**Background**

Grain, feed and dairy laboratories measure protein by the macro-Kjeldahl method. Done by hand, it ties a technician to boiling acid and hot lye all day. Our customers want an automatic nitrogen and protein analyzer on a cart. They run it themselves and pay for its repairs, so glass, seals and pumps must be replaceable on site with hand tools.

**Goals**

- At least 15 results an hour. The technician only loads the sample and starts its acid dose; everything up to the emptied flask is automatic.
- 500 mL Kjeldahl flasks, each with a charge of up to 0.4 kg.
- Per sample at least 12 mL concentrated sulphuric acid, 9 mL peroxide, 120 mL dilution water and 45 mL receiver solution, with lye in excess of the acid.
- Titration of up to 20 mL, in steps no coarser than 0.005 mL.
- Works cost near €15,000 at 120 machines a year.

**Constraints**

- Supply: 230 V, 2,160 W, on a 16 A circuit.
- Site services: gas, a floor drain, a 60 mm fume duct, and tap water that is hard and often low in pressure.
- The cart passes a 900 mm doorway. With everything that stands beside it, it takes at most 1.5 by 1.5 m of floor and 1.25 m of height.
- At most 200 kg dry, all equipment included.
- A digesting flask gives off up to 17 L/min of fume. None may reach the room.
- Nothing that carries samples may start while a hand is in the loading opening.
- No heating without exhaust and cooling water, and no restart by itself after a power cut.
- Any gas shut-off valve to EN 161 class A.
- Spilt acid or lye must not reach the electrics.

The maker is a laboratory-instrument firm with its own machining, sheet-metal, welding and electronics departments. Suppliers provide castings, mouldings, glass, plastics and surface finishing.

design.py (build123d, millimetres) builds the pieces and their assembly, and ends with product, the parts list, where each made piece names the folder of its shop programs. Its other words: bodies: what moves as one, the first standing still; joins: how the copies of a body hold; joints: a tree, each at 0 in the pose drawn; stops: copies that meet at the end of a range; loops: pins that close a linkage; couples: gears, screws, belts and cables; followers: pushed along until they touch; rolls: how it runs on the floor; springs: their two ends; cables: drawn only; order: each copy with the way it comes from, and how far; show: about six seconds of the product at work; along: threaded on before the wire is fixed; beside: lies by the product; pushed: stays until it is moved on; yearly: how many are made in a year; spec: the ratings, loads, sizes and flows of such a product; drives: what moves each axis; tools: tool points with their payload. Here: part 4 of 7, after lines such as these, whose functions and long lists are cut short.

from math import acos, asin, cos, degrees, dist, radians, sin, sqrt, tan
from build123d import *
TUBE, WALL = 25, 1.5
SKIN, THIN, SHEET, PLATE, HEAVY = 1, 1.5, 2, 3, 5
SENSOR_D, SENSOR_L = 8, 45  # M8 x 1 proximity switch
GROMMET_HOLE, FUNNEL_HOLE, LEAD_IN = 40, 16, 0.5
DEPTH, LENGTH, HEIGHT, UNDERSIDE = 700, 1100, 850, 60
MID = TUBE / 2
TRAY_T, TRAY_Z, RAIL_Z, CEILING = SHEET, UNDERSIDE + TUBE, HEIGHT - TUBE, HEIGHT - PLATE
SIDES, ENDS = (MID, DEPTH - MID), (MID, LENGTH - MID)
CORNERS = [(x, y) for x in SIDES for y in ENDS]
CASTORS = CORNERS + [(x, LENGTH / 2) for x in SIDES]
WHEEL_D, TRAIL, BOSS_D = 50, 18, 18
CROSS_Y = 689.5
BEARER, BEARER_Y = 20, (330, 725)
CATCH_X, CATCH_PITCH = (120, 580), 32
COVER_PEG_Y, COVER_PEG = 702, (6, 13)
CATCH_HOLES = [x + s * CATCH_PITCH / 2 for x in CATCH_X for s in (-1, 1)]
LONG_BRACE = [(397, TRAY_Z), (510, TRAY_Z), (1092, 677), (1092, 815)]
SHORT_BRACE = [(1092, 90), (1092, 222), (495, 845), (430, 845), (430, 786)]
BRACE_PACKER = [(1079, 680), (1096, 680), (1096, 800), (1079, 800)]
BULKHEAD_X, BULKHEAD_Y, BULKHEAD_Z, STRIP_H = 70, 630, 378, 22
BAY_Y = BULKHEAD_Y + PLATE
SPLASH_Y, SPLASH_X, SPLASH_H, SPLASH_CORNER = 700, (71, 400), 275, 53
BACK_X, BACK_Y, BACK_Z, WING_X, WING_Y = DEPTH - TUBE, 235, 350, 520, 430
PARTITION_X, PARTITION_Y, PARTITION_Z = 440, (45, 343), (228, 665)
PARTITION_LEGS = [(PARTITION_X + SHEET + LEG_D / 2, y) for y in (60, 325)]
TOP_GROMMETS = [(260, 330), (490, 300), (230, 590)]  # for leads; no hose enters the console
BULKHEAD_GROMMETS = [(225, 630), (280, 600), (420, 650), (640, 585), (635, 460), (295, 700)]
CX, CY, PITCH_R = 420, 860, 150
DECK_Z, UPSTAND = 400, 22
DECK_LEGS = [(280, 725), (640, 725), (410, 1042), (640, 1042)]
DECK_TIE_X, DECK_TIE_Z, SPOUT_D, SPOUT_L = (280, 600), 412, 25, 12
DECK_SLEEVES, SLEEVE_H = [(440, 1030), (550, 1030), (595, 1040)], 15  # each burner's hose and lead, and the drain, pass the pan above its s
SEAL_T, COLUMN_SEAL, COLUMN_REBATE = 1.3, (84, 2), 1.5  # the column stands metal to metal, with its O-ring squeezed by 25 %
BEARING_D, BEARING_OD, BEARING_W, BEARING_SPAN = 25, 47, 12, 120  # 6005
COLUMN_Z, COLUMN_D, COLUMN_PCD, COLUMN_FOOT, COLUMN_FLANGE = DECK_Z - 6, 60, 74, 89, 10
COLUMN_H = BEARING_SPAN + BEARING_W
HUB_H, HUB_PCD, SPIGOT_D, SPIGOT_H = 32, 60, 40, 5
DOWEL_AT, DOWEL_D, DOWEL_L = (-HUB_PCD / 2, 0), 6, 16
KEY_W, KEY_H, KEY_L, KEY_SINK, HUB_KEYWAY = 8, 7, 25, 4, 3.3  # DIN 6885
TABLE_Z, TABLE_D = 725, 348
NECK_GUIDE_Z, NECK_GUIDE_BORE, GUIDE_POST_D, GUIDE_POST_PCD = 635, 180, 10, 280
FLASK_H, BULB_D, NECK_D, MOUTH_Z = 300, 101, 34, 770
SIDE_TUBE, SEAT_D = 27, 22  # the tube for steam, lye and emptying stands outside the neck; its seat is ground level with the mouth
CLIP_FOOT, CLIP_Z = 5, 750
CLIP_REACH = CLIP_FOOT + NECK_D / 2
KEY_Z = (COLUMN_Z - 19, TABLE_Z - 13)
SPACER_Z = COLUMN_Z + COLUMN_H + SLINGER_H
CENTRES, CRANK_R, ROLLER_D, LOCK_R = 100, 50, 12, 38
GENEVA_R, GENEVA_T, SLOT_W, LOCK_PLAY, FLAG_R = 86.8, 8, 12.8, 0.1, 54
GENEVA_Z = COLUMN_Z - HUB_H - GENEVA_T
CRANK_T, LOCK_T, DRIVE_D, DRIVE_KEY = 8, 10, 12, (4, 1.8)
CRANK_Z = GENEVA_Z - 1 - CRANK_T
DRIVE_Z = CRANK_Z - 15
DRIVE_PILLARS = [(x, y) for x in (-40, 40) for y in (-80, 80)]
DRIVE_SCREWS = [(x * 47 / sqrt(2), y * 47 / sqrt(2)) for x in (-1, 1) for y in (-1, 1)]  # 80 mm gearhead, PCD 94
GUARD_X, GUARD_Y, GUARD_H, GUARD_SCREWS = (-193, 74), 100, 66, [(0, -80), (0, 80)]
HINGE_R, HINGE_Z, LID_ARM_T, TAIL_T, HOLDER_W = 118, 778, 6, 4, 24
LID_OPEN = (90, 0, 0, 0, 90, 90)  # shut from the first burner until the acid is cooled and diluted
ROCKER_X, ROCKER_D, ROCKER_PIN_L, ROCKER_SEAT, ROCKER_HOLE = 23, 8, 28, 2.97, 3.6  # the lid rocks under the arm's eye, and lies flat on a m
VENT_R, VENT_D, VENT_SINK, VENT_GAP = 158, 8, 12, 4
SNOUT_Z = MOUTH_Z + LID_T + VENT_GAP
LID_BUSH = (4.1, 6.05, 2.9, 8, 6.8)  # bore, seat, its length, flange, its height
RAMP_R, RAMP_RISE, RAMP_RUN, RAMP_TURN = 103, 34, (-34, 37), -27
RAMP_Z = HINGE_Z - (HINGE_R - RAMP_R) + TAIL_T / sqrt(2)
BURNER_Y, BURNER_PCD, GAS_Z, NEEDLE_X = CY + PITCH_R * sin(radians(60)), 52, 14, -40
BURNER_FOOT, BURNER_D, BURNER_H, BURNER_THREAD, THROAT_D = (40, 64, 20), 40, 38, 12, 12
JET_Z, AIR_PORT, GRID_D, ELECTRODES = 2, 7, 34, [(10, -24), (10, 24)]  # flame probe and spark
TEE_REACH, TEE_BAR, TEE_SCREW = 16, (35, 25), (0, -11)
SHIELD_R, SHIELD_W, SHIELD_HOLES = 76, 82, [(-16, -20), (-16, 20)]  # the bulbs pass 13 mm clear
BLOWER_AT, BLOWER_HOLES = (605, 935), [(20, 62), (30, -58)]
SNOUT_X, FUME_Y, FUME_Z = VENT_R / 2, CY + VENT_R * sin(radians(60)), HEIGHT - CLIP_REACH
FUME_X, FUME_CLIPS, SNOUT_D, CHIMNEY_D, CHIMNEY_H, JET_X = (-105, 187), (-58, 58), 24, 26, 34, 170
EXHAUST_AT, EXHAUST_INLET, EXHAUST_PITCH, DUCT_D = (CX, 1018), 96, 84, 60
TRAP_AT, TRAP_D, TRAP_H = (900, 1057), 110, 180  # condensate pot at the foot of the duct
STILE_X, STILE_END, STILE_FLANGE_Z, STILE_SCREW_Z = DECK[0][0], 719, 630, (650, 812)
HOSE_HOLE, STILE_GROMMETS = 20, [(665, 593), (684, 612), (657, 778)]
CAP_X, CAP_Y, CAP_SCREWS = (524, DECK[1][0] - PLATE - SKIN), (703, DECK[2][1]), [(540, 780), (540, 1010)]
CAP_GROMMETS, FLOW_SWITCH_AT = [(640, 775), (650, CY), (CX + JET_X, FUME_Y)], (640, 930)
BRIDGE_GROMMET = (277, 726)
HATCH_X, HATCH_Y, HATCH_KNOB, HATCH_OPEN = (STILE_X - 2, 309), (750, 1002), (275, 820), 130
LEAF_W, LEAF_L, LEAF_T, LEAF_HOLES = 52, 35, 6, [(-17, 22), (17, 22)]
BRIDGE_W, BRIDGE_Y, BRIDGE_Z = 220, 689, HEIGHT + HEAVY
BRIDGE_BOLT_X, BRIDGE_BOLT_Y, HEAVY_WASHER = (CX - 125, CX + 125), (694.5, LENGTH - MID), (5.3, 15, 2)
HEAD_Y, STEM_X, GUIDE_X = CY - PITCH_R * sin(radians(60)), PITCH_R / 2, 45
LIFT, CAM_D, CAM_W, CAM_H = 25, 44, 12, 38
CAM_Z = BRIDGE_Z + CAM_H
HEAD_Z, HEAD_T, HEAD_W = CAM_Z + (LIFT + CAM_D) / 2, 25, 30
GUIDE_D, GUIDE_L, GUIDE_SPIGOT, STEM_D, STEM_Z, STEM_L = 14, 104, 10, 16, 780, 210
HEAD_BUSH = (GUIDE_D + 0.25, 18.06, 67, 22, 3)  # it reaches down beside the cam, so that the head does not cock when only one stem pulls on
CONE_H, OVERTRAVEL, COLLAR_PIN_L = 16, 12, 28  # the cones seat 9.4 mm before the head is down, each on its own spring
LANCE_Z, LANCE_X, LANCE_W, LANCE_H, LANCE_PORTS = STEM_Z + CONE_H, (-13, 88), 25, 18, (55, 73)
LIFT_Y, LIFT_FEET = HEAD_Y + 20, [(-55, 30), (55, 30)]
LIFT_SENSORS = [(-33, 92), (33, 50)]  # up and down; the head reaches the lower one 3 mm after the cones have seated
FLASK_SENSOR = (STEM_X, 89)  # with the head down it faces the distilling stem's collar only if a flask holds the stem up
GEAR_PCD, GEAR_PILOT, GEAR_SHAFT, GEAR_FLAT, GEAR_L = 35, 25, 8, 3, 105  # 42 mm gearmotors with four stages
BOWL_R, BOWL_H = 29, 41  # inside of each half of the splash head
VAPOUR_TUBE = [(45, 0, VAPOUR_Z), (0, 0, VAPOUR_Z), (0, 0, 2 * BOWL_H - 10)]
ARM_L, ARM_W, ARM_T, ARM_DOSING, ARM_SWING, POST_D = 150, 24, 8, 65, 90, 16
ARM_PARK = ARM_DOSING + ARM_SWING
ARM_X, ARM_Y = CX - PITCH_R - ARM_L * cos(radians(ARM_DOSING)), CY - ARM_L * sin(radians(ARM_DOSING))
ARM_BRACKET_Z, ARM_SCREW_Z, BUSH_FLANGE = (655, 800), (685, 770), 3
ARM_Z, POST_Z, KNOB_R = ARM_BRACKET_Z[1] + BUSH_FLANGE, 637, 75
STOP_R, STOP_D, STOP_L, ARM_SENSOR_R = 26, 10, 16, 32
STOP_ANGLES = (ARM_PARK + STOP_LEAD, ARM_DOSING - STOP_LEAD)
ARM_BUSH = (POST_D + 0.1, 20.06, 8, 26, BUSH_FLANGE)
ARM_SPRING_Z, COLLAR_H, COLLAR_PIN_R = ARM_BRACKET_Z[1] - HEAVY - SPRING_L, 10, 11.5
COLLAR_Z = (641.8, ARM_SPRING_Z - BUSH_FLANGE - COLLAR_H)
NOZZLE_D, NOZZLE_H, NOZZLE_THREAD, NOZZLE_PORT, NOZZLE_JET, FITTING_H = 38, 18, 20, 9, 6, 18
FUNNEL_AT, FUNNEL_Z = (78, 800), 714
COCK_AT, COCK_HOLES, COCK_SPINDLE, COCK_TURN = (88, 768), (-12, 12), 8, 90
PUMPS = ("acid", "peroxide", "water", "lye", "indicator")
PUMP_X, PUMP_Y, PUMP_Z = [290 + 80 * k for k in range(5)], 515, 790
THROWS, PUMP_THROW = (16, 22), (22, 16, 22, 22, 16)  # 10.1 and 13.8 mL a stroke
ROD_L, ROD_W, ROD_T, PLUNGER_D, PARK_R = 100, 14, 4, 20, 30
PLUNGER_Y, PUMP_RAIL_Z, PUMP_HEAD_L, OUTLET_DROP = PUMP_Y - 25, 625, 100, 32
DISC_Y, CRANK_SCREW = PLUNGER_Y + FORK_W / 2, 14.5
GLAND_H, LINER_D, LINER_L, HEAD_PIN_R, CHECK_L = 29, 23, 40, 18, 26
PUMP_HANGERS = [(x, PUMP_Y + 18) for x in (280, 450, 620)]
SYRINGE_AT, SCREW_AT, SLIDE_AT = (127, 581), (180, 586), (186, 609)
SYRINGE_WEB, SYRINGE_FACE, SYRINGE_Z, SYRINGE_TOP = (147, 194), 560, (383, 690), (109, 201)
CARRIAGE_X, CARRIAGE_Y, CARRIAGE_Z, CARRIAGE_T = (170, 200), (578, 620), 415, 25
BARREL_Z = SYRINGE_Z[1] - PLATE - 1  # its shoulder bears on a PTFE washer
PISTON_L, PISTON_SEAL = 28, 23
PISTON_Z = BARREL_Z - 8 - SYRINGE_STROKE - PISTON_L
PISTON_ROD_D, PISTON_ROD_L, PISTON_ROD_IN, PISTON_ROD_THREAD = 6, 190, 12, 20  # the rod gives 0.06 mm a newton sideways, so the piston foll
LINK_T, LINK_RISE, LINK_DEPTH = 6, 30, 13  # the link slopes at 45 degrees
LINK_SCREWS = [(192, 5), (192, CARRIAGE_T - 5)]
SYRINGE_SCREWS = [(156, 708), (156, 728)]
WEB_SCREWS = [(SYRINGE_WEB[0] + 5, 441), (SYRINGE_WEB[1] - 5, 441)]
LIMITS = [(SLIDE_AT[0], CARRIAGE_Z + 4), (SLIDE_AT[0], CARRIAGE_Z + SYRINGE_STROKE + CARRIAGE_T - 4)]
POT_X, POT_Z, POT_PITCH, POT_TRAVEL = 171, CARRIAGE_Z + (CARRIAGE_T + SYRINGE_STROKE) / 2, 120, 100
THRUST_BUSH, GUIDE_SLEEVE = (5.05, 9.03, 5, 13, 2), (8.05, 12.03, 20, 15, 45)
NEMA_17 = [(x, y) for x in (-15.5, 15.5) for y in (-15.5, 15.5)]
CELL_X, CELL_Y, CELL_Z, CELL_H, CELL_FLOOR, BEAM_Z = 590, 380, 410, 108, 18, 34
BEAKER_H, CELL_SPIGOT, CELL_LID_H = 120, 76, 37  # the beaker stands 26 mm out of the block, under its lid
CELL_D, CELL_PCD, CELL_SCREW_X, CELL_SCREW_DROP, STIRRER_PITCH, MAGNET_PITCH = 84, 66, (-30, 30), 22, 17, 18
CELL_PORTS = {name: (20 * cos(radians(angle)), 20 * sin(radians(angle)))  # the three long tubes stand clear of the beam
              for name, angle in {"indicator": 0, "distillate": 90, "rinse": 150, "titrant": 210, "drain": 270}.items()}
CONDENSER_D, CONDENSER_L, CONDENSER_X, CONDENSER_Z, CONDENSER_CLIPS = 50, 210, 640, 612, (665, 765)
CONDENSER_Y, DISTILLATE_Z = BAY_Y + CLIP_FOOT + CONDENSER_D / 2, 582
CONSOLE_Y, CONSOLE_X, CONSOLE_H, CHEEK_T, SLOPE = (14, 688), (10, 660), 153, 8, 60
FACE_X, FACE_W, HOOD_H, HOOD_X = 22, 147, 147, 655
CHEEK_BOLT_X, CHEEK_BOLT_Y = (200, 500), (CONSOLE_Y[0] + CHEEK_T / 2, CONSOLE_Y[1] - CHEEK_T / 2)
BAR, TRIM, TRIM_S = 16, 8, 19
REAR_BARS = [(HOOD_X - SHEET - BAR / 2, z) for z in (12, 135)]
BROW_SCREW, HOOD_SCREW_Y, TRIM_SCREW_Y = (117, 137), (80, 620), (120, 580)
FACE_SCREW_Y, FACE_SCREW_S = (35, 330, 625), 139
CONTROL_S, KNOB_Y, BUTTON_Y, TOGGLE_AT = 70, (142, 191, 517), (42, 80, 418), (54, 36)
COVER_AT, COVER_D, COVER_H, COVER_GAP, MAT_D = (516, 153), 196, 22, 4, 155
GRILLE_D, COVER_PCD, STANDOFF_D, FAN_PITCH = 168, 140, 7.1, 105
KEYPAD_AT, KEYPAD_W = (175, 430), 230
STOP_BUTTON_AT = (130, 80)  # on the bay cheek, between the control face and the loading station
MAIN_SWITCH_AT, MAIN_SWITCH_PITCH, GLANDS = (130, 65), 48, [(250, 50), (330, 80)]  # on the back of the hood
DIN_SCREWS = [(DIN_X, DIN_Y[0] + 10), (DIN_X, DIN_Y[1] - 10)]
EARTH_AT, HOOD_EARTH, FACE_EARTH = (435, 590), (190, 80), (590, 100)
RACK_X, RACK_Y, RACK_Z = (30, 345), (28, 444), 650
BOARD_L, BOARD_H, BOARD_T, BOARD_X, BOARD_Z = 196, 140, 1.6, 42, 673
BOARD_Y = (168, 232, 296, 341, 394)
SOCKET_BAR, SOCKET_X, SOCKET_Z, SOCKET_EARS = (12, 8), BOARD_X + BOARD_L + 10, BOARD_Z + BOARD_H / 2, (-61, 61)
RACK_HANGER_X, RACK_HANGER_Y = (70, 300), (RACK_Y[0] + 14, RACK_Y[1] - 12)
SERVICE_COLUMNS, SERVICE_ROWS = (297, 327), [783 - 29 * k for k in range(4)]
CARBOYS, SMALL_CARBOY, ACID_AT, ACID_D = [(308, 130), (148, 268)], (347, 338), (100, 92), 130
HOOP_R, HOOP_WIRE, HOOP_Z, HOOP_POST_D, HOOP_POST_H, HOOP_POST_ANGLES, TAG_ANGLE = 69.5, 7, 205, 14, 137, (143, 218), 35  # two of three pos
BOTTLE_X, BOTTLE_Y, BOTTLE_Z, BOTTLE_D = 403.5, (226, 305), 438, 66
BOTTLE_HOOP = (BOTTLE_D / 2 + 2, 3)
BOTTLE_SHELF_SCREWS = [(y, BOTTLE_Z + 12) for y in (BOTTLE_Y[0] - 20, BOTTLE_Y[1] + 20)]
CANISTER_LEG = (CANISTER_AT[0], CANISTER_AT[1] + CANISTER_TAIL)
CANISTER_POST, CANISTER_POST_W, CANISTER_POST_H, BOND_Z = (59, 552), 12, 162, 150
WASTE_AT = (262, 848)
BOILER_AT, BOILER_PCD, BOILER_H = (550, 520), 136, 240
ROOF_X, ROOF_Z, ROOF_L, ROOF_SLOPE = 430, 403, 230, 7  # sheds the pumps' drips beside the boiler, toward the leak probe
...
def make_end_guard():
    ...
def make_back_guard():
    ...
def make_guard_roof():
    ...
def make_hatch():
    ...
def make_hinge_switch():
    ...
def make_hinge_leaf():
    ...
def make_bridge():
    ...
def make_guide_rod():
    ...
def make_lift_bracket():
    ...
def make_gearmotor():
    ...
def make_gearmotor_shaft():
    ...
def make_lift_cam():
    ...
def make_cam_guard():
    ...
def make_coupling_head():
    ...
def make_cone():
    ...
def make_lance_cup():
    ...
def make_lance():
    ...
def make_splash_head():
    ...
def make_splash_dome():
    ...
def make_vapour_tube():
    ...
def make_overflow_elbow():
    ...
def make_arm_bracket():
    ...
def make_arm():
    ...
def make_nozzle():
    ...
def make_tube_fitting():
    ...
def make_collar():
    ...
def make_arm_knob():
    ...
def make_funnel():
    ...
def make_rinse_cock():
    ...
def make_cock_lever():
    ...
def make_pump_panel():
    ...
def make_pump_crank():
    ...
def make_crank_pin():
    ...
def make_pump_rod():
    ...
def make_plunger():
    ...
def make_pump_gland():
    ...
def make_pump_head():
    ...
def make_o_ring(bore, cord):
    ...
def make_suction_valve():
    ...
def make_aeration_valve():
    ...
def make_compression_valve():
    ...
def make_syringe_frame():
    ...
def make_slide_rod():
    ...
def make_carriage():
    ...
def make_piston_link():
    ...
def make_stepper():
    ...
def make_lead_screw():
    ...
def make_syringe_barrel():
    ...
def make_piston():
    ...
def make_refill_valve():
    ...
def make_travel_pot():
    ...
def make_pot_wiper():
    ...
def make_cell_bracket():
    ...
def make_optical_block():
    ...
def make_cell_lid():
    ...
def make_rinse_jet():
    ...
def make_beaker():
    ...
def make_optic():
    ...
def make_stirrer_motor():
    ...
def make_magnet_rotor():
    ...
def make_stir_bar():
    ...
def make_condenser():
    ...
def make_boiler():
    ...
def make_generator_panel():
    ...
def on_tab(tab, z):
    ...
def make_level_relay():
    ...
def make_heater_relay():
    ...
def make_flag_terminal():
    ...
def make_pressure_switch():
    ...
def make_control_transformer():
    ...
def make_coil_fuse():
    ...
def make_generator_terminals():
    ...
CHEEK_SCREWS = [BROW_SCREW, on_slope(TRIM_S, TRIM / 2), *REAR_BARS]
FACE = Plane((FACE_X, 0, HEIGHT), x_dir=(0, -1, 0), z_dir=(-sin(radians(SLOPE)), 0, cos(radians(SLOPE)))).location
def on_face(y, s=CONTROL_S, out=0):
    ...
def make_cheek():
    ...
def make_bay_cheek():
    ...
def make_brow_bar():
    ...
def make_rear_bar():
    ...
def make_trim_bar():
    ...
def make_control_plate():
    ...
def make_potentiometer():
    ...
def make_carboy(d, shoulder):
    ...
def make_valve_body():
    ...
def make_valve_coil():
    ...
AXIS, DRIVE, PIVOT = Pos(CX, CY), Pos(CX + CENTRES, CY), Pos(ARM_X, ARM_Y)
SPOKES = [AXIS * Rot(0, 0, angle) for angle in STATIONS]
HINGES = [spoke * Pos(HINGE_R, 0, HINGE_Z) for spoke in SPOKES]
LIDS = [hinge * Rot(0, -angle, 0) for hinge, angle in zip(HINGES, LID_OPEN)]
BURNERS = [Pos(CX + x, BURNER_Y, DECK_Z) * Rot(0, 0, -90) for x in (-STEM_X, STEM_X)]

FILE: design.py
SHIELDS = [spoke * Pos(SHIELD_R, 0, DECK_Z) for spoke in SPOKES[1:3]]
NECK_CLIPS = [spoke * Pos(PITCH_R - CLIP_REACH, 0, CLIP_Z) for spoke in SPOKES]
FUME, CONDENSER = Pos(CX, FUME_Y, FUME_Z), Pos(CONDENSER_X, CONDENSER_Y, CONDENSER_Z)
TUBE_CLIPS = [FUME * Pos(x, 0, CLIP_REACH) * BACK for x in FUME_CLIPS] + [Pos(CONDENSER_X, BAY_Y, z) * Rot(0, 0, 90) for z in CONDENSER_CLIPS]
GUIDES, STEMS = [Pos(CX + x, HEAD_Y) for x in (GUIDE_X, -GUIDE_X)], [Pos(CX + x, HEAD_Y) for x in (STEM_X, -STEM_X)]
LANCES, STEM_TOPS = [spoke * Pos(PITCH_R, 0, LANCE_Z) for spoke in SPOKES[4:]], [stem * Pos(0, 0, STEM_Z + STEM_L) for stem in STEMS]
LANCE_INLETS = [lance * Pos(x, 0) * DOWN for lance in LANCES for x in LANCE_PORTS]  # steam, lye, rinse water and suction
HUBS = [AXIS * Pos(0, 0, COLUMN_Z) * DOWN, AXIS * Pos(0, 0, TABLE_Z - HUB_H)]
LIFT_MOTOR = Pos(CX, LIFT_Y + PLATE, CAM_Z) * NEAR
PUMP_MOTORS = [Pos(x, PUMP_Y + PLATE, PUMP_Z) * NEAR for x in PUMP_X]
CRANK_PINS = [Pos(x, DISC_Y, PUMP_Z + r) * NEAR for x, r in zip(PUMP_X, PUMP_THROW)]
WRISTS = [Pos(x, PLUNGER_Y, PUMP_Z + r - ROD_L) for x, r in zip(PUMP_X, PUMP_THROW)]
PUMP_HEADS = [Pos(x, PLUNGER_Y, PUMP_RAIL_Z) * Rot(0, 0, 180) for x in PUMP_X]
ARM = PIVOT * Pos(0, 0, ARM_Z) * Rot(0, 0, ARM_PARK)
COLLARS = [PIVOT * Pos(0, 0, z) for z in COLLAR_Z] + [stem * Pos(0, 0, HEAD_Z + HEAD_T) * Rot(0, 0, angle) for stem, angle in zip(STEMS, (180, 0))]
NOZZLE = ARM * Pos(ARM_L, 0, ARM_T)
NOZZLE_INLETS = [NOZZLE * Pos(0, side * NOZZLE_PORT, NOZZLE_H) for side in (1, -1)]  # acid and peroxide
WATER_PIPE, EXHAUST, FLOW_SWITCH = AXIS * Pos(VENT_R, 0, SNOUT_Z), Pos(*EXHAUST_AT, BRIDGE_Z), Pos(*FLOW_SWITCH_AT, BRIDGE_Z + SKIN)
PISTON, STEPPER_FACE = Pos(*SYRINGE_AT, PISTON_Z), Pos(*SCREW_AT, SYRINGE_Z[1])
COCK, GAS_INLET, OUTLET_TOP = Pos(COCK_AT[0], BAY_Y, COCK_AT[1]), Pos(*REGULATOR_AT, REGULATOR_Z), Pos(*SOFTENER_AT, OUTLET_Z + OUTLET_L)
BOND = Pos(*CANISTER_POST, TRAY_Z + BOND_Z) * BACK * Pos(0, 0, CANISTER_POST_W / 2)
UNITS = {name: Pos(x, PANEL_Y, z) * NEAR for name, ((x, z), _) in PANEL_UNITS.items()}
UNIT_SCREWS = [UNITS[name] * Pos(*q) for name, (_, screws) in PANEL_UNITS.items() for q in screws]
PRESSURE_SWITCH = Pos(PRESSURE_AT[0], PANEL_Y, PRESSURE_AT[1]) * NEAR
TABS = [UNITS["Level relay"] * on_tab(LEVEL_TAB, LEVEL_RELAY[2]), *[UNITS["Heater relay"] * on_tab(tab, HEATER_RELAY[2]) for tab in HEATER_TABS]]
CELL, COVER, KEYPAD = Pos(CELL_X, CELL_Y, CELL_Z), Pos(*COVER_AT, HEIGHT + HOOD_H), Pos(*KEYPAD_AT, HEIGHT + HOOD_H)
SERVICE = [[Pos(x, RACK_Y[0], z) * NEAR for z in SERVICE_ROWS] for x in SERVICE_COLUMNS]
BUTTONS = [on_face(y) for y in BUTTON_Y] + [SERVICE[0][k] for k in (0, 2, 3)]
TOGGLES = [on_face(*TOGGLE_AT), SERVICE[0][1]]
MAIN_SWITCH, *REAR_GLANDS = [Pos(HOOD_X, y, HEIGHT + z) * BACK for y, z in (MAIN_SWITCH_AT, *GLANDS)]
STOP_BUTTON = Pos(STOP_BUTTON_AT[0], CONSOLE_Y[1], HEIGHT + STOP_BUTTON_AT[1]) * FAR
BRIDGE_BOLTS = [Pos(x, y, RAIL_Z) for x in BRIDGE_BOLT_X for y in BRIDGE_BOLT_Y]
CARDS = [Pos(BOARD_X, y - BOARD_T / 2, BOARD_Z) * FAR for y in BOARD_Y]
CARD_SOCKETS = [Pos(SOCKET_X, y, SOCKET_Z) for y in BOARD_Y]
LINE_FILTERS = [Pos(500, 105, 124) * Rot(0, -112, 0), Pos(592, 54, 138) * Rot(0, -25, 0)]
# Each proximity switch: the face that its nut bears on, and how far its tip reaches past that face
SENSORS = [(DRIVE * Pos(CRANK_R, 0, DRIVE_Z) * DOWN, 11), (AXIS * Pos(-FLAG_R, 0, DECK_Z), 32),
           *[(Pos(CX + x, LIFT_Y + PLATE, BRIDGE_Z + z) * FAR, 7) for x, z in LIFT_SENSORS],
           (PIVOT * Pos(*polar(-ARM_SENSOR_R, ARM_DOSING), ARM_BRACKET_Z[1] - HEAVY) * DOWN, 7),
           *[(Pos(x, PUMP_Y + PLATE, PUMP_Z - PARK_R) * FAR, 17.5) for x in PUMP_X], *[(Pos(x, BAY_Y, z) * FAR, 11.5) for x, z in LIMITS],
           (PIVOT * Pos(*polar(-ARM_SENSOR_R, ARM_PARK), ARM_BRACKET_Z[1] - HEAVY) * DOWN, 7), (Pos(CX + FLASK_SENSOR[0], LIFT_Y + PLATE, BRIDGE_Z + FLASK_SENSOR[1]) * FAR, 7)]
HOOP_POSTS = [polar(HOOP_R + (HOOP_WIRE + HOOP_POST_D) / 2 + THIN * (angle == TAG_ANGLE), angle, ACID_AT) for angle in (*HOOP_POST_ANGLES, TAG_ANGLE)]
BURNER_FEET = [burner * Pos(*q) for burner in BURNERS for q in circle_of(BURNER_PCD, 2, 90)]
SHIELD_FEET = [shield * Pos(*q) for shield in SHIELDS for q in SHIELD_HOLES]
BLOWER_FEET = [Pos(*q, DECK_Z) for q in shifted(BLOWER_HOLES, BLOWER_AT)]
FAN_BOLTS = [COVER * Pos(*q) for q in circle_of(FAN_PITCH * sqrt(2), 4, 45)]
# Each earth stud: its sheet, its flush head and the sheet's thickness
EARTHS = [("Top plate-1", Pos(*EARTH_AT, CEILING), PLATE), ("Control plate-1", on_face(*FACE_EARTH) * DOWN, SHEET),
          ("Hood-1", Pos(HOOD_X, HOOD_EARTH[0], HEIGHT + HOOD_EARTH[1]) * FRONT, SHEET), ("Generator panel-1", Pos(PANEL_EARTH[0], WING_Y, PANEL_EARTH[1]) * NEAR, THIN)]
LUGS = [head * Pos(0, 0, t) for _, head, t in EARTHS]
# Clinch nuts, of the hardened kind for stainless, by size and each with its sheet
CLINCHED = {
    3: [(f"Lid holder-{k}", place * Pos(-SHEET, 0, 0) * FRONT) for k, place in enumerate(NECK_CLIPS, 1)],
    4: [*[("Tray-1", Pos(*q, TRAY_Z - TRAY_T) * DOWN) for q in (LEAK_AT, *IGNITER_SCREWS, *BURNER_VALVE_SCREWS, *TIE_SCREWS, *PANEL_FEET)],
        *[("Back panel-1", Pos(x, WING_Y + SHEET, z) * FAR) for x, z in PANEL_TIES],
        *[("Generator panel-1", place * Pos(0, 0, -THIN) * DOWN) for place in UNIT_SCREWS],
        *[("Partition-1", Pos(PARTITION_X + SHEET, *q) * BACK) for q in BOTTLE_SHELF_SCREWS],
        *[("Deck-1", foot * Pos(0, 0, -PLATE) * DOWN) for foot in BURNER_FEET + SHIELD_FEET + BLOWER_FEET],
        *[("Top plate-1", Pos(*q, CEILING) * DOWN) for q in DIN_SCREWS],
        *[(f"{inner}-1", place * Pos(0, 0, -sum(PLATE if sheet.endswith(("rim", "Bulkhead")) else SKIN for sheet in (outer, inner))) * DOWN)
          for (outer, inner), places in WALL_SCREWS.items() for place in places],
        *[("Hatch-1", HATCH_HINGE * Pos(x, -y, -LEAF_T - THIN) * DOWN) for x, y in LEAF_HOLES],
        *[(sheet, Pos(x, y, CEILING - SHEET) * DOWN) for sheet, y in zip(("Service panel-1", "Rack wall-1"), RACK_HANGER_Y) for x in RACK_HANGER_X]],
    5: [*[("Tray-1", Pos(*q, TRAY_Z - TRAY_T) * DOWN) for q in BOILER_SCREWS], ("Hatch-1", Pos(*HATCH_KNOB, BRIDGE_Z) * DOWN),
        *[("Rear deck rim-1", Pos(x, BAY_Y + PLATE, DECK_TIE_Z) * FAR) for x in DECK_TIE_X],
        *[("Pump panel-1", Pos(*q, CEILING - PLATE) * DOWN) for q in PUMP_HANGERS],
        *[("Syringe frame-1", Pos(x, BULKHEAD_Y - PLATE, z) * NEAR) for x, z in SYRINGE_SCREWS],
        *[("Cell bracket-1", Pos(CELL_X + x, WING_Y - PLATE, CELL_Z - CELL_SCREW_DROP) * NEAR) for x in CELL_SCREW_X]]}

if __name__ == "__main__":
    m3x6, m3x10, m4x8, m4x10, m4x12, m4x16 = (make_pan_screw(*size) for size in ((3, 6), (3, 10), (4, 8), (4, 10), (4, 12), (4, 16)))
    m5x8, m5x10, m5x35, m6x12, m6x16 = (make_cap_screw(*size) for size in ((5, 8), (5, 10), (5, 35), (6, 12), (6, 16)))
    grub, clip, carboy, gearmotor, gearmotor_shaft = make_set_screw(4, 6), make_clip(NECK_D), make_carboy(200, 240), make_gearmotor(), make_gearmotor_shaft()
    valve, coil, spring, compression_valve, plunger_seal = make_valve_body(), make_valve_coil(), make_spring(), make_compression_valve(), make_o_ring(19.5, 2.5)

    def at(places, piece):
        return [place * piece for place in places]

    def over(points, z, way=Location()):
        return [Pos(x, y, z) * way for x, y in points]

    assembly = Compound(children=[
        Pos(0, 0, TRAY_Z) * make_tray(),  # Tray-1
        *at([Pos(0, y, TRAY_Z - TRAY_T - BEARER / 2) for y in BEARER_Y], make_tray_bearer()),  # Tray bearer
        *at([Pos(x, 0, UNDERSIDE + MID) for x in SIDES], make_bottom_rail()),  # Bottom rail
        *at([Pos(0, y, UNDERSIDE + MID) for y in ENDS], make_bottom_end_rail()),  # Bottom end rail
        *at(over(CORNERS, UNDERSIDE), make_corner_block(castor=True)),  # Foot block
        *at(over(CASTORS[4:], UNDERSIDE), make_ring(10, BOSS_D, TUBE)),  # Castor boss
        *at([Pos(x, y, TRAY_Z) * Rot(0, 0, 0 if y == MID else 180) for x, y in CORNERS], make_post()),  # Post
        *at(over(CORNERS, RAIL_Z), make_corner_block()),  # Corner block

        *at([Pos(x, 0, HEIGHT - MID) for x in SIDES], make_top_rail()),  # Top rail
        Pos(0, ENDS[0], HEIGHT - MID) * make_top_cross_rail(ENDS[0]),  # Service end rail-1
        Pos(0, CROSS_Y, HEIGHT - MID) * make_top_cross_rail(CROSS_Y),  # Cross rail-1
        Pos(0, ENDS[1], HEIGHT - MID) * make_top_cross_rail(ENDS[1]),  # Bay end rail-1
        *at([Pos(x, y, RAIL_Z) for x in CHEEK_BOLT_X for y in CHEEK_BOLT_Y], make_crush_sleeve()),  # Crush sleeve
        *at(BRIDGE_BOLTS, make_bridge_sleeve()),  # Bridge sleeve
        Pos(TUBE, 0, 0) * make_brace(SHORT_BRACE),  # Outer brace-1
        Pos(TUBE + PLATE, 0, 0) * make_brace(LONG_BRACE),  # Inner brace-1
        Pos(TUBE, 0, 0) * make_brace(BRACE_PACKER),  # Brace packer-1
        Pos(0, 0, CEILING) * make_top_plate(),  # Top plate-1
        Pos(0, BULKHEAD_Y, 0) * make_bulkhead(),  # Bulkhead-1
        Pos(0, BULKHEAD_Y, BULKHEAD_Z) * make_bulkhead_strip(),  # Bulkhead strip-1
        Pos(0, SPLASH_Y, TRAY_Z) * make_splash_wall(),  # Splash wall-1
        Pos(0, 0, BACK_Z) * make_back_panel(),  # Back panel-1
        Pos(ROOF_X, 0, ROOF_Z) * Rot(0, -ROOF_SLOPE, 0) * make_drip_roof(),  # Drip roof-1
        *at(over(PARTITION_LEGS, TRAY_Z - TRAY_T), make_partition_leg()),  # Partition leg
        Pos(PARTITION_X, 0, 0) * make_partition(),  # Partition-1
        Pos(PARTITION_X, 0, BOTTLE_Z) * make_bottle_shelf(),  # Bottle shelf-1
        *at([Pos(PARTITION_X - SHEET, *q) * FRONT for q in BOTTLE_SHELF_SCREWS], m4x8),  # Bottle shelf screw
        *at([Pos(BOTTLE_X, y, BOTTLE_Z + 62) for y in BOTTLE_Y], make_hoop(*BOTTLE_HOOP)),  # Bottle hoop
        *at(over(HOOP_POSTS, TRAY_Z), make_rod(HOOP_POST_D, HOOP_POST_H)),  # Hoop post
        Pos(*ACID_AT, HOOP_Z) * make_hoop(HOOP_R, HOOP_WIRE),  # Acid hoop-1
        Pos(*ACID_AT, HOOP_Z) * Rot(0, 0, TAG_ANGLE) * Pos(HOOP_R + HOOP_WIRE / 2, -27, 30) * make_hazard_tag(),  # Hazard tag-1
        Pos(*CANISTER_POST, TRAY_Z) * make_canister_post(),  # Canister post-1
        Pos(*CANISTER_LEG, TRAY_Z) * make_canister_leg(),  # Canister leg-1
        Location() * make_regulator_bracket(),  # Regulator bracket-1
        Pos(0, FUNNEL_AT[1], 0) * make_funnel_bracket(),  # Funnel bracket-1
        Pos(MID, COVER_PEG_Y, HEIGHT) * make_cover_peg(),  # Cover peg-1
        *at(over(DECK_LEGS, TRAY_Z - TRAY_T), make_deck_leg()),  # Deck leg
        *at(over(SHELF_LEGS, TRAY_Z), make_shelf_leg()),  # Shelf leg
        *at(over(CASTORS, UNDERSIDE), make_castor_stem()),  # Castor stem
        *at(over(CASTORS, 0), make_castor_fork()),  # Castor fork
        *at(over(shifted(CASTORS, (TRAIL, 0)), WHEEL_D / 2), make_castor_wheel()),  # Castor wheel
        *at([Pos(x, y, RAIL_Z) for y in ENDS for x in CATCH_X], make_panel_catch()),  # Panel catch
        *at([Pos(x, y, RAIL_Z - 3) * DOWN for y in ENDS for x in CATCH_HOLES], make_pan_screw(2.9, 9.5)),  # Catch screw
        *at(over(TOP_GROMMETS, CEILING) + [Pos(x, BULKHEAD_Y, z) * FAR for x, z in BULKHEAD_GROMMETS], make_grommet(35, GROMMET_HOLE, PLATE)),  # Grommet
        Pos(CONDENSER_X, WING_Y, DISTILLATE_Z) * FAR * make_grommet(9, FUNNEL_HOLE, SHEET),  # Distillate grommet-1
        *at([place for _, place in CLINCHED[3]], make_clinch_nut(3)),  # M3 clinch nut
        *at([place for _, place in CLINCHED[4]], make_clinch_nut(4)),  # M4 clinch nut
        *at([place for _, place in CLINCHED[5]], make_clinch_nut(5)),  # M5 clinch nut

        AXIS * Pos(0, 0, DECK_Z - PLATE) * make_deck(),  # Deck-1
        Location() * make_rear_rim(),  # Rear deck rim-1
        Location() * make_front_rim(),  # Front deck rim-1
        Pos(*WASTE_AT, DECK_Z - SPOUT_L) * make_spout(),  # Deck spout-1
        *at(over(DECK_SLEEVES, DECK_Z - PLATE), make_deck_sleeve()),  # Deck sleeve
        *at(over(DECK_LEGS + shifted(DRIVE_PILLARS, (CX + CENTRES, CY)), DECK_Z), make_ring(6.7, 11, SEAL_T)),  # Sealing washer
        *at(over(DECK_LEGS, DECK_Z + SEAL_T), m6x16),  # Deck screw
        *at([Pos(x, BULKHEAD_Y, DECK_TIE_Z) * NEAR for x in DECK_TIE_X], m5x10),  # Deck tie screw
        AXIS * Pos(0, 0, DECK_Z + COLUMN_REBATE / 2) * make_o_ring(*COLUMN_SEAL),  # Column seal-1
        AXIS * Pos(0, 0, COLUMN_Z) * make_column(),  # Column-1
        *at(over(circle_of(COLUMN_PCD, 4, 45, (CX, CY)), DECK_Z - PLATE, DOWN), m6x12),  # Column screw
        AXIS * Pos(0, 0, COLUMN_Z) * make_carousel_shaft(),  # Carousel shaft-1
        *at([AXIS * Pos(0, 0, COLUMN_Z + z) for z in (0, BEARING_SPAN)], make_ring(32.1, BEARING_OD, BEARING_W)),  # Bearing outer ring
        *at([AXIS * Pos(0, 0, COLUMN_Z + z) for z in (0, BEARING_SPAN)], make_ring(BEARING_D, 32, BEARING_W)),  # Bearing inner ring
        *at([AXIS * Pos(BEARING_D / 2 - KEY_SINK, 0, z) for z in KEY_Z], make_key()),  # Key
        *at(HUBS, make_hub()),  # Hub
        *at([hub * Pos(*DOWEL_AT, HUB_H + SPIGOT_H - DOWEL_L) for hub in HUBS], make_pin(DOWEL_D, DOWEL_L)),  # Hub dowel
        *at([AXIS * Pos(0, 0, COLUMN_Z - HUB_H - SPIGOT_H) * DOWN, AXIS * Pos(0, 0, TABLE_Z + SPIGOT_H)], make_nut(20, 30, 10)),  # Shaft nut
        AXIS * Pos(0, 0, COLUMN_Z + COLUMN_H) * make_slinger(),  # Slinger-1
        AXIS * Pos(0, 0, COLUMN_Z + COLUMN_H) * make_v_ring(),  # V-ring-1
        AXIS * Pos(0, 0, SPACER_Z) * make_shaft_spacer(),  # Shaft spacer-1
        AXIS * Pos(0, 0, GENEVA_Z) * make_geneva_wheel(),  # Geneva wheel-1
        *at(over(circle_of(HUB_PCD, 4, 45, (CX, CY)), GENEVA_Z, DOWN), m6x16),  # Wheel screw
        AXIS * Pos(-FLAG_R, 0, GENEVA_Z + GENEVA_T) * m5x8,  # Flag screw-1
        *at(over(shifted(DRIVE_PILLARS, (CX + CENTRES, CY)), DRIVE_Z + HEAVY), make_drive_pillar()),  # Drive pillar
        *at([DRIVE * place for place in over(DRIVE_PILLARS, DRIVE_Z, DOWN) + over(DRIVE_PILLARS, DECK_Z + SEAL_T)], m6x16),  # Pillar screw
        DRIVE * Pos(0, 0, DRIVE_Z) * make_drive_plate(),  # Drive plate-1
        DRIVE * Pos(0, 0, DRIVE_Z) * make_index_motor(),  # Index motor-1
        DRIVE * Pos(0, 0, DRIVE_Z) * make_index_shaft(),  # Index motor shaft-1
        *at([DRIVE * place for place in over(DRIVE_SCREWS, DRIVE_Z + HEAVY)], make_cap_screw(5, 16)),  # Index motor screw
        DRIVE * Pos(0, 0, CRANK_Z) * make_index_crank(),  # Index crank-1
        DRIVE * Pos(0, 0, CRANK_Z + CRANK_T) * make_locking_disc(),  # Locking disc-1
        DRIVE * Pos(CRANK_R, 0, CRANK_Z + CRANK_T) * make_roller(),  # Crank roller-1
        DRIVE * Pos(CRANK_R, 0, CRANK_Z) * DOWN * make_nut(4, 7, 2),  # Roller nut-1
        DRIVE * Pos(0, 0, CRANK_Z + CRANK_T + LOCK_T) * make_ring(5.3, 18, 1.6),  # Crank washer-1
        DRIVE * Pos(0, 0, CRANK_Z + CRANK_T + LOCK_T + 1.6) * m5x10,  # Crank screw-1
        DRIVE * Pos(0, 0, DRIVE_Z - SKIN) * make_drive_guard(),  # Drive guard-1
        *at([DRIVE * place for place in over(GUARD_SCREWS, DRIVE_Z - SKIN, DOWN)], m4x8),  # Guard screw
        *at([face * Pos(0, 0, -reach) for face, reach in SENSORS], make_sensor()),  # Proximity switch
        *at([face for face, _ in SENSORS], make_nut(SENSOR_D, 13, 4)),  # Switch nut

        AXIS * Pos(0, 0, TABLE_Z) * make_table(),  # Carousel plate-1
        *at(over(circle_of(GUIDE_POST_PCD, 3, 30, (CX, CY)), NECK_GUIDE_Z), make_guide_post()),  # Guide post
        AXIS * Pos(0, 0, NECK_GUIDE_Z) * make_neck_guide(),  # Neck guide-1
        *at(over(circle_of(HUB_PCD, 4, 45, (CX, CY)), TABLE_Z + HEAVY), m6x16),  # Plate screw
        *at(HINGES, make_lid_holder()),  # Lid holder
        *at(NECK_CLIPS, clip),  # Neck clip
        *at([place * Pos(0.8, 0, 0) * BACK for place in NECK_CLIPS], m3x6),  # Neck clip screw
        *at([spoke * Pos(PITCH_R, 0, MOUTH_Z) for spoke in SPOKES], make_flask()),  # Flask
        *at(LIDS, make_lid_arm()),  # Lid arm
        *at([lid * Pos(0, 0, MOUTH_Z - HINGE_Z) for lid in LIDS], make_lid()),  # Lid
        *at([lid * Pos(ROCKER_X, -ROCKER_PIN_L / 2) * FAR for lid in LIDS], make_pin(3, ROCKER_PIN_L)),  # Rocker pin
        *at([lid * side * Pos(0, 0, LID_ARM_T / 2) for lid in LIDS for side in (NEAR, FAR)], make_bush(*LID_BUSH)),  # Lid bush
        *at([hinge * FAR * Pos(0, 0, -HOLDER_W / 2) for hinge in HINGES], make_pin(4, HOLDER_W)),  # Lid pin
        *at([hinge for hinge, angle in zip(HINGES, LID_OPEN) if angle], make_lid_spring(90)),  # Open lid spring
        *at([hinge for hinge, angle in zip(HINGES, LID_OPEN) if not angle], make_lid_spring(0)),  # Shut lid spring

        *at(BURNERS, make_burner_foot()),  # Burner foot
        *at([burner * Pos(0, 0, BURNER_FOOT[2]) for burner in BURNERS], make_burner()),  # Burner
        *at([burner * Pos(0, 0, BURNER_FOOT[2] + JET_Z) for burner in BURNERS], make_gas_jet()),  # Gas jet
        *at([burner * Pos(0, 0, BURNER_FOOT[2] + BURNER_H - PLATE) for burner in BURNERS], make_burner_grid()),  # Burner grid
        *at(BURNERS, make_needle_valve()),  # Needle valve
        *at([burner * Plane((*q, BURNER_FOOT[2]), x_dir=(*q, 0), z_dir=(0, 0, 1)).location for burner in BURNERS for q in ELECTRODES], make_electrode()),  # Electrode
        *at([foot * Pos(0, 0, BURNER_FOOT[2]) for foot in BURNER_FEET], make_pan_screw(4, 30)),  # Burner screw
        BURNER_TEE * make_burner_tee(),  # Burner tee-1
        *at([BURNER_TEE * port for port in TEE_PORTS], make_hose_nipple()),  # Hose nipple
        BURNER_TEE * Pos(*TEE_SCREW, -TRAY_T) * DOWN * m6x12,  # Burner tee screw-1
        *at(SHIELDS, make_heat_shield()),  # Heat shield
        *at([foot * Pos(0, 0, PLATE) for foot in SHIELD_FEET], m4x10),  # Shield screw
        Pos(*BLOWER_AT, DECK_Z) * make_blower(),  # Blower-1
        *at([foot * Pos(0, 0, 3) for foot in BLOWER_FEET], m4x10),  # Blower screw
        EXHAUST * make_exhaust_fan(),  # Exhaust fan-1
        *at(over(circle_of(EXHAUST_PITCH * sqrt(2), 4, 45, EXHAUST_AT), HEIGHT, DOWN), m4x12),  # Exhaust fan screw
        Pos(*TRAP_AT) * make_condensate_trap(),  # Condensate trap-1
        FUME * make_fume_collector(),  # Fume collector-1
        *at(TUBE_CLIPS[:2], clip),  # Tube clip
        *at(TUBE_CLIPS[2:], make_clip(CONDENSER_D)),  # Condenser clip
        *at([place * Pos(0.8, 0, 0) * BACK for place in TUBE_CLIPS], m3x6),  # Tube clip screw

        Location() * make_guard_stile(),  # Guard stile-1
        Location() * make_front_guard(),  # Front guard-1
        Location() * make_end_guard(),  # End guard-1
        SIGHT * make_glazing_gasket(),  # Glazing gasket-1
        SIGHT * make_sight_glass(),  # Sight glass-1
        Location() * make_back_guard(),  # Back guard-1
        Location() * make_guard_roof(),  # Guard roof-1
        *at([place for places in WALL_SCREWS.values() for place in places], m4x8),  # Wall screw
        *at(over(CAP_SCREWS, BRIDGE_Z + SKIN), m4x8),  # Roof screw
        *at([Pos(STILE_X, *q) * FRONT for q in STILE_GROMMETS] + over(CAP_GROMMETS, BRIDGE_Z), make_grommet(14, HOSE_HOLE, SKIN)),  # Guard grommet
        FLOW_SWITCH * make_flow_switch(),  # Flow switch-1
        Location() * make_hatch(),  # Hatch-1
        Pos(*HATCH_KNOB, BRIDGE_Z + THIN) * make_arm_knob(),  # Hatch knob-1
        HATCH_HINGE * make_hinge_switch(),  # Hinge switch-1
        HATCH_HINGE * make_hinge_leaf(),  # Hinge leaf-1
        *at([HATCH_HINGE * Pos(x, y) for x, y in LEAF_HOLES], m4x12),  # Hinge screw
        *at([HATCH_HINGE * Pos(x, -y) for x, y in LEAF_HOLES], m4x10),  # Hatch screw

        AXIS * Pos(0, 0, HEIGHT) * make_bridge(),  # Bridge-1
        *at([bolt * DOWN for bolt in BRIDGE_BOLTS], make_ring(*HEAVY_WASHER)),  # Bridge washer
        *at([bolt * DOWN * Pos(0, 0, HEAVY_WASHER[2]) for bolt in BRIDGE_BOLTS], m5x35),  # Bridge bolt
        AXIS * Pos(0, 0, RAMP_Z) * Rot(0, 0, RAMP_TURN) * make_ramp(),  # Lid ramp-1
        WATER_PIPE * make_water_pipe(),  # Water pipe-1
        Pos(*BRIDGE_GROMMET, HEIGHT) * make_grommet(35, GROMMET_HOLE, HEAVY),  # Bridge grommet-1
        Pos(CX, HEAD_Y, BRIDGE_Z) * make_cam_guard(),  # Cam guard-1
        *at([guide * Pos(0, 0, BRIDGE_Z) for guide in GUIDES], make_guide_rod()),  # Guide rod
        *at([guide * Pos(0, 0, HEIGHT) * DOWN for guide in GUIDES], make_ring(6.4, 18, 1.6)),  # Guide washer
        *at([guide * Pos(0, 0, HEIGHT - 1.6) * DOWN for guide in GUIDES], m6x12),  # Guide screw
        Pos(CX, HEAD_Y, HEAD_Z) * make_coupling_head(),  # Coupling head-1
        *at([guide * Pos(0, 0, HEAD_Z + HEAD_T) for guide in GUIDES], make_bush(*HEAD_BUSH)),  # Head bush
        *at([collar * Pos(COLLAR_PIN_R, 0, -10) for collar in COLLARS[2:]], make_pin(3, COLLAR_PIN_L)),  # Collar pin
        *at([stem * Pos(0, 0, STEM_Z) for stem in STEMS], make_stem()),  # Stem
        *at([lance * Pos(0, 0, LANCE_H) for lance in LANCES], spring),  # Head spring
        *at(LANCES, make_lance()),  # Lance
        *at([lance * Pos(0, STEM_D / 2 + 5, LANCE_H / 2) * FAR for lance in LANCES], make_set_screw(5, 5)),  # Stem set screw
        *at([lance * LANCE_PLUG for lance in LANCES], make_set_screw(6, 6)),  # Lance plug
        *at([lance * Pos(SIDE_TUBE, 0) for lance in LANCES], make_lance_cup()),  # Lance cup
        *at(LANCE_INLETS[:3], compression_valve),  # Lance valve
        *at([stem * Pos(0, 0, STEM_Z) for stem in STEMS], make_cone()),  # Sealing cone
        STEM_TOPS[0] * make_splash_head(),  # Splash head-1
        STEM_TOPS[0] * Pos(0, 0, 2 * BOWL_H) * DOWN * make_splash_dome(),  # Splash dome-1
        STEM_TOPS[0] * Pos(*VAPOUR_TUBE[0]) * make_vapour_tube(),  # Vapour tube-1
        STEM_TOPS[1] * make_overflow_elbow(),  # Overflow elbow-1
        Pos(CX, LIFT_Y, BRIDGE_Z) * make_lift_bracket(),  # Lift bracket-1
        *at(over(shifted(LIFT_FEET, (CX, LIFT_Y)), BRIDGE_Z + PLATE), m5x8),  # Lift bracket screw
        LIFT_MOTOR * gearmotor,  # Lift motor-1
        LIFT_MOTOR * gearmotor_shaft,  # Lift motor shaft-1
        *at([LIFT_MOTOR * place for place in over(circle_of(GEAR_PCD, 4, 45), PLATE)], m4x10),  # Lift motor screw
        LIFT_MOTOR * Pos(0, LIFT / 2, 10) * make_lift_cam(),  # Lift cam-1
        LIFT_MOTOR * Pos(0, -GEAR_FLAT - 6, 10 + CAM_W / 2) * NEAR * grub,  # Cam set screw-1

        PIVOT * make_arm_bracket(),  # Arm bracket-1
        *at([Pos(ARM_X, BULKHEAD_Y, z) * NEAR for z in ARM_SCREW_Z], m5x8),  # Arm bracket screw
        *at([PIVOT * Pos(0, 0, ARM_BRACKET_Z[0]) * DOWN, PIVOT * Pos(0, 0, ARM_BRACKET_Z[1]), PIVOT * Pos(0, 0, ARM_SPRING_Z) * DOWN], make_bush(*ARM_BUSH)),  # Arm bush
        PIVOT * Pos(0, 0, POST_Z) * make_arm_post(),  # Arm post-1
        ARM * make_arm(),  # Dispenser arm-1
        NOZZLE * make_nozzle(),  # Nozzle-1
        NOZZLE * Pos(0, 0, -ARM_T) * DOWN * make_nut(NOZZLE_THREAD, 30, 10),  # Nozzle nut-1
        *at(NOZZLE_INLETS + LANCE_INLETS[3:], make_tube_fitting()),  # Tube fitting
        ARM * Pos(KNOB_R, 0, ARM_T) * make_arm_knob(),  # Arm knob-1
        *at(COLLARS, make_collar()),  # Collar
        *at([collar * Pos(-POST_D / 2 - 6, 0, COLLAR_H / 2) * FRONT for collar in COLLARS], grub),  # Collar set screw
        PIVOT * Pos(0, 0, ARM_SPRING_Z) * spring,  # Arm spring-1
        *at([PIVOT * Pos(*polar(STOP_R, angle), ARM_Z + ARM_T - STOP_L) for angle in STOP_ANGLES], make_rod(STOP_D, STOP_L)),  # Stop pin
        Pos(*FUNNEL_AT, FUNNEL_Z) * make_funnel(),  # Drip funnel-1
        Pos(*FUNNEL_AT, FUNNEL_Z - SHEET) * make_grommet(9, FUNNEL_HOLE, SHEET),  # Funnel grommet-1
        COCK * make_rinse_cock(),  # Rinse cock-1
        COCK * COCK_PLUG * make_cock_lever(),  # Cock lever-1
        *at([Pos(COCK_AT[0], BULKHEAD_Y, COCK_AT[1] + z) * NEAR for z in COCK_HOLES], m4x12),  # Cock screw

        Pos(0, PUMP_Y, 0) * make_pump_panel(),  # Pump panel-1
        *at(over(PUMP_HANGERS, HEIGHT), m5x10),  # Pump panel screw
        *at(PUMP_MOTORS, gearmotor),  # Pump motor

        *at([motor * Rot(0, 0, 180) for motor in PUMP_MOTORS], gearmotor_shaft),  # Pump motor shaft
        *at([motor * place for motor in PUMP_MOTORS for place in over(circle_of(GEAR_PCD, 4, 45), PLATE)], m4x10),  # Pump motor screw
        *at([Pos(x, DISC_Y, PUMP_Z) * NEAR for x in PUMP_X], make_pump_crank()),  # Pump crank
        *at([Pos(x, DISC_Y + CRANK_SCREW, PUMP_Z + GEAR_FLAT + 6) for x in PUMP_X], grub),  # Crank set screw
        *at(CRANK_PINS, make_crank_pin()),  # Crank pin
        *at([pin * Pos(0, 0, 0.5) for pin in CRANK_PINS], make_pump_rod()),  # Pump rod
        *at(WRISTS, make_plunger()),  # Plunger
        *at([wrist * Pos(0, -9, 0) * FAR for wrist in WRISTS], make_pin(6, 18)),  # Wrist pin
        *at([head * Pos(0, 0, PLATE) for head in PUMP_HEADS], make_pump_gland()),  # Pump gland
        *at([head * Pos(0, 0, PLATE + GLAND_H - LINER_L) for head in PUMP_HEADS], make_ring(PLUNGER_D + 0.05, LINER_D + 0.04, LINER_L)),  # Gland liner
        *at([head * Pos(0, HEAD_PIN_R, PLATE - 8) for head in PUMP_HEADS], make_pin(3, 8)),  # Pump head pin
        *at(PUMP_HEADS, make_pump_head()),  # Pump head
        *at([head * Pos(0, 0, -15.7) for name, head in zip(PUMPS, PUMP_HEADS) if name != "lye"], plunger_seal),  # Plunger seal
        PUMP_HEADS[PUMPS.index("lye")] * Pos(0, 0, -15.7) * plunger_seal,  # Lye seal-1
        *at([head * Pos(0, 0, -PUMP_HEAD_L) * DOWN for head in PUMP_HEADS], make_suction_valve()),  # Suction valve
        *at([head * Pos(0, -22, -OUTLET_DROP) * NEAR for head in PUMP_HEADS], compression_valve),  # Delivery valve

        Location() * make_syringe_frame(),  # Syringe frame-1
        *at([Pos(x, BAY_Y, z) * FAR for x, z in SYRINGE_SCREWS], m5x10),  # Syringe frame screw
        Pos(*SLIDE_AT, SYRINGE_Z[0] + PLATE) * make_slide_rod(),  # Slide rod-1
        Pos(*SLIDE_AT, SYRINGE_Z[0] + PLATE) * make_stop_sleeve(),  # Stop sleeve-1
        Pos(*SLIDE_AT, SYRINGE_Z[0]) * DOWN * m4x10,  # Slide rod screw-1
        Pos(0, 0, CARRIAGE_Z) * make_carriage(),  # Carriage-1
        Pos(*SLIDE_AT, CARRIAGE_Z + CARRIAGE_T) * make_bush(*GUIDE_SLEEVE),  # Guide sleeve-1
        STEPPER_FACE * make_stepper(),  # Stepper-1
        STEPPER_FACE * make_lead_screw(),  # Lead screw-1
        Pos(*SCREW_AT, SYRINGE_Z[0] + PLATE) * make_bush(*THRUST_BUSH),  # Thrust bush-1
        *at([STEPPER_FACE * place for place in over(NEMA_17, -PLATE, DOWN)], m3x6),  # Stepper screw
        Pos(*SYRINGE_AT, BARREL_Z) * make_syringe_barrel(),  # Syringe barrel-1
        Pos(*SYRINGE_AT, BARREL_Z) * make_ring(10.5, 20, 1),  # Barrel washer-1
        Pos(*SYRINGE_AT, BARREL_Z + 12.6) * make_o_ring(6, 1.5),  # Barrel seal-1
        Pos(*SYRINGE_AT, SYRINGE_Z[1]) * make_refill_valve(),  # Refill valve-1
        PISTON * make_piston(),  # Piston-1
        PISTON * Pos(0, 0, PISTON_SEAL) * make_o_ring(18, 3),  # Piston seal-1
        PISTON * DOWN * make_nut(PISTON_ROD_D, 10, 3),  # Piston nut-1
        PISTON * Pos(0, 0, PISTON_ROD_IN - PISTON_ROD_L) * make_piston_rod(),  # Piston rod-1
        Pos(0, CARRIAGE_Y[0], CARRIAGE_Z) * make_piston_link(),  # Piston link-1
        *at([Pos(x, CARRIAGE_Y[0] - LINK_T, CARRIAGE_Z + z) * NEAR for x, z in LINK_SCREWS], make_cap_screw(4, 12)),  # Piston screw
        Pos(POT_X, SYRINGE_FACE, POT_Z) * make_travel_pot(),  # Travel potentiometer-1
        Pos(POT_X, SYRINGE_FACE, CARRIAGE_Z + CARRIAGE_T / 2) * make_pot_wiper(),  # Potentiometer wiper-1
        Pos(POT_X, CARRIAGE_Y[0] - LINK_T / 2, CARRIAGE_Z + CARRIAGE_T / 2 - 11.5) * DOWN * make_set_screw(3, 10),  # Wiper set screw-1
        *at([Pos(x, SYRINGE_FACE - 7, z) * NEAR for x, z in circle_of(POT_PITCH, 2, 90, (POT_X, POT_Z))], m3x10),  # Potentiometer screw
        *at([Pos(x, SYRINGE_FACE, z) * NEAR for x, z in WEB_SCREWS], make_pan_screw(3, 4)),  # Web screw

        CELL * make_cell_bracket(),  # Cell bracket-1
        *at([Pos(CELL_X + x, WING_Y + SHEET, CELL_Z - CELL_SCREW_DROP) * FAR for x in CELL_SCREW_X], m5x8),  # Cell bracket screw
        CELL * Pos(0, 0, -PLATE) * make_stirrer_motor(),  # Stirrer motor-1
        CELL * Pos(0, 0, -PLATE - 8) * make_rod(3.98, 24),  # Stirrer shaft-1
        *at([CELL * place for place in over(circle_of(STIRRER_PITCH, 2), 0)], m3x6),  # Stirrer screw
        CELL * Pos(0, 0, 6) * make_magnet_rotor(),  # Magnet rotor-1
        CELL * Pos(0, -11.99, 10) * NEAR * make_set_screw(3, 10),  # Rotor set screw-1
        *at([CELL * place for place in over(circle_of(MAGNET_PITCH, 2), 6)], make_rod(6, 8)),  # Magnet
        CELL * make_optical_block(),  # Optical block-1
        *at([CELL * place for place in over(circle_of(CELL_PCD, 2), -PLATE, DOWN)], m4x12),  # Block screw
        CELL * Pos(0, 0, CELL_FLOOR) * make_beaker(),  # Beaker-1
        CELL * Pos(0, 0, CELL_FLOOR + 5) * make_stir_bar(),  # Stir bar-1
        CELL * Pos(0, 0, CELL_H) * make_cell_lid(),  # Cell lid-1
        CELL * Pos(*CELL_PORTS["rinse"], CELL_H + CELL_LID_H) * make_rinse_jet(),  # Rinse jet-1
        CELL * Pos(-CELL_D / 2, 0, BEAM_Z) * FRONT * make_optic(),  # Photocell-1
        CELL * Pos(CELL_D / 2, 0, BEAM_Z) * BACK * make_optic(),  # Cell lamp-1
        CONDENSER * make_condenser(),  # Condenser-1
        CONDENSER * AERATION_PORT * make_aeration_valve(),  # Aeration valve-1
        Pos(*BOILER_AT, TRAY_Z) * make_boiler(),  # Steam generator-1
        *at(over(BOILER_SCREWS, TRAY_Z + 3), m5x10),  # Generator screw
        Location() * make_generator_panel(),  # Generator panel-1
        *at(over(PANEL_FEET, TRAY_Z + THIN) + [Pos(x, PANEL_Y, z) * NEAR for x, z in PANEL_TIES], m4x8),  # Generator panel screw
        *at([Pos(x, PANEL_Y, z) * FAR for x, z in PANEL_GROMMETS], make_grommet(14, HOSE_HOLE, THIN)),  # Panel grommet
        UNITS["Level relay"] * make_level_relay(),  # Level relay-1
        UNITS["Control transformer"] * make_control_transformer(),  # Control transformer-1
        UNITS["Coil fuse"] * make_coil_fuse(),  # Coil fuse-1
        UNITS["Heater relay"] * make_heater_relay(),  # Heater relay-1
        UNITS["Generator terminals"] * make_generator_terminals(),  # Generator terminals-1
        *at([place * Pos(0, 0, PLATE) for place in UNIT_SCREWS], m4x8),  # Generator panel screw
        *at(TABS, make_flag_terminal()),  # Flag terminal
        PRESSURE_SWITCH * make_pressure_switch(),  # Pressure switch-1

        Pos(0, CHEEK_BOLT_Y[0], HEIGHT) * make_cheek(),  # Service cheek-1
        Pos(0, CHEEK_BOLT_Y[1], HEIGHT) * make_bay_cheek(),  # Bay cheek-1
        *at([Pos(x, y, RAIL_Z) * DOWN for y in CHEEK_BOLT_Y for x in CHEEK_BOLT_X], make_cap_screw(4, 35)),  # Console bolt
        Pos(0, 0, HEIGHT) * make_brow_bar(),  # Brow bar-1
        *at([Pos(x, 0, HEIGHT + z) for x, z in REAR_BARS], make_rear_bar()),  # Rear bar
        Pos(CHEEK_SCREWS[1][0], 0, HEIGHT + CHEEK_SCREWS[1][1]) * Rot(0, -SLOPE, 0) * make_trim_bar(),  # Trim bar-1
        *at([Pos(x, y, HEIGHT + z) * side for y, side in zip(CONSOLE_Y, (NEAR, FAR)) for x, z in CHEEK_SCREWS], m4x16),  # Cheek screw
        FACE * make_control_plate(),  # Control plate-1
        *at([on_face(y, FACE_SCREW_S) for y in FACE_SCREW_Y], m4x8),  # Face screw
        *at([on_face(y, TRIM_S, -SHEET) * DOWN for y in TRIM_SCREW_Y], m3x6),  # Trim screw
        *at([on_face(y) for y in KNOB_Y], make_potentiometer()),  # Potentiometer
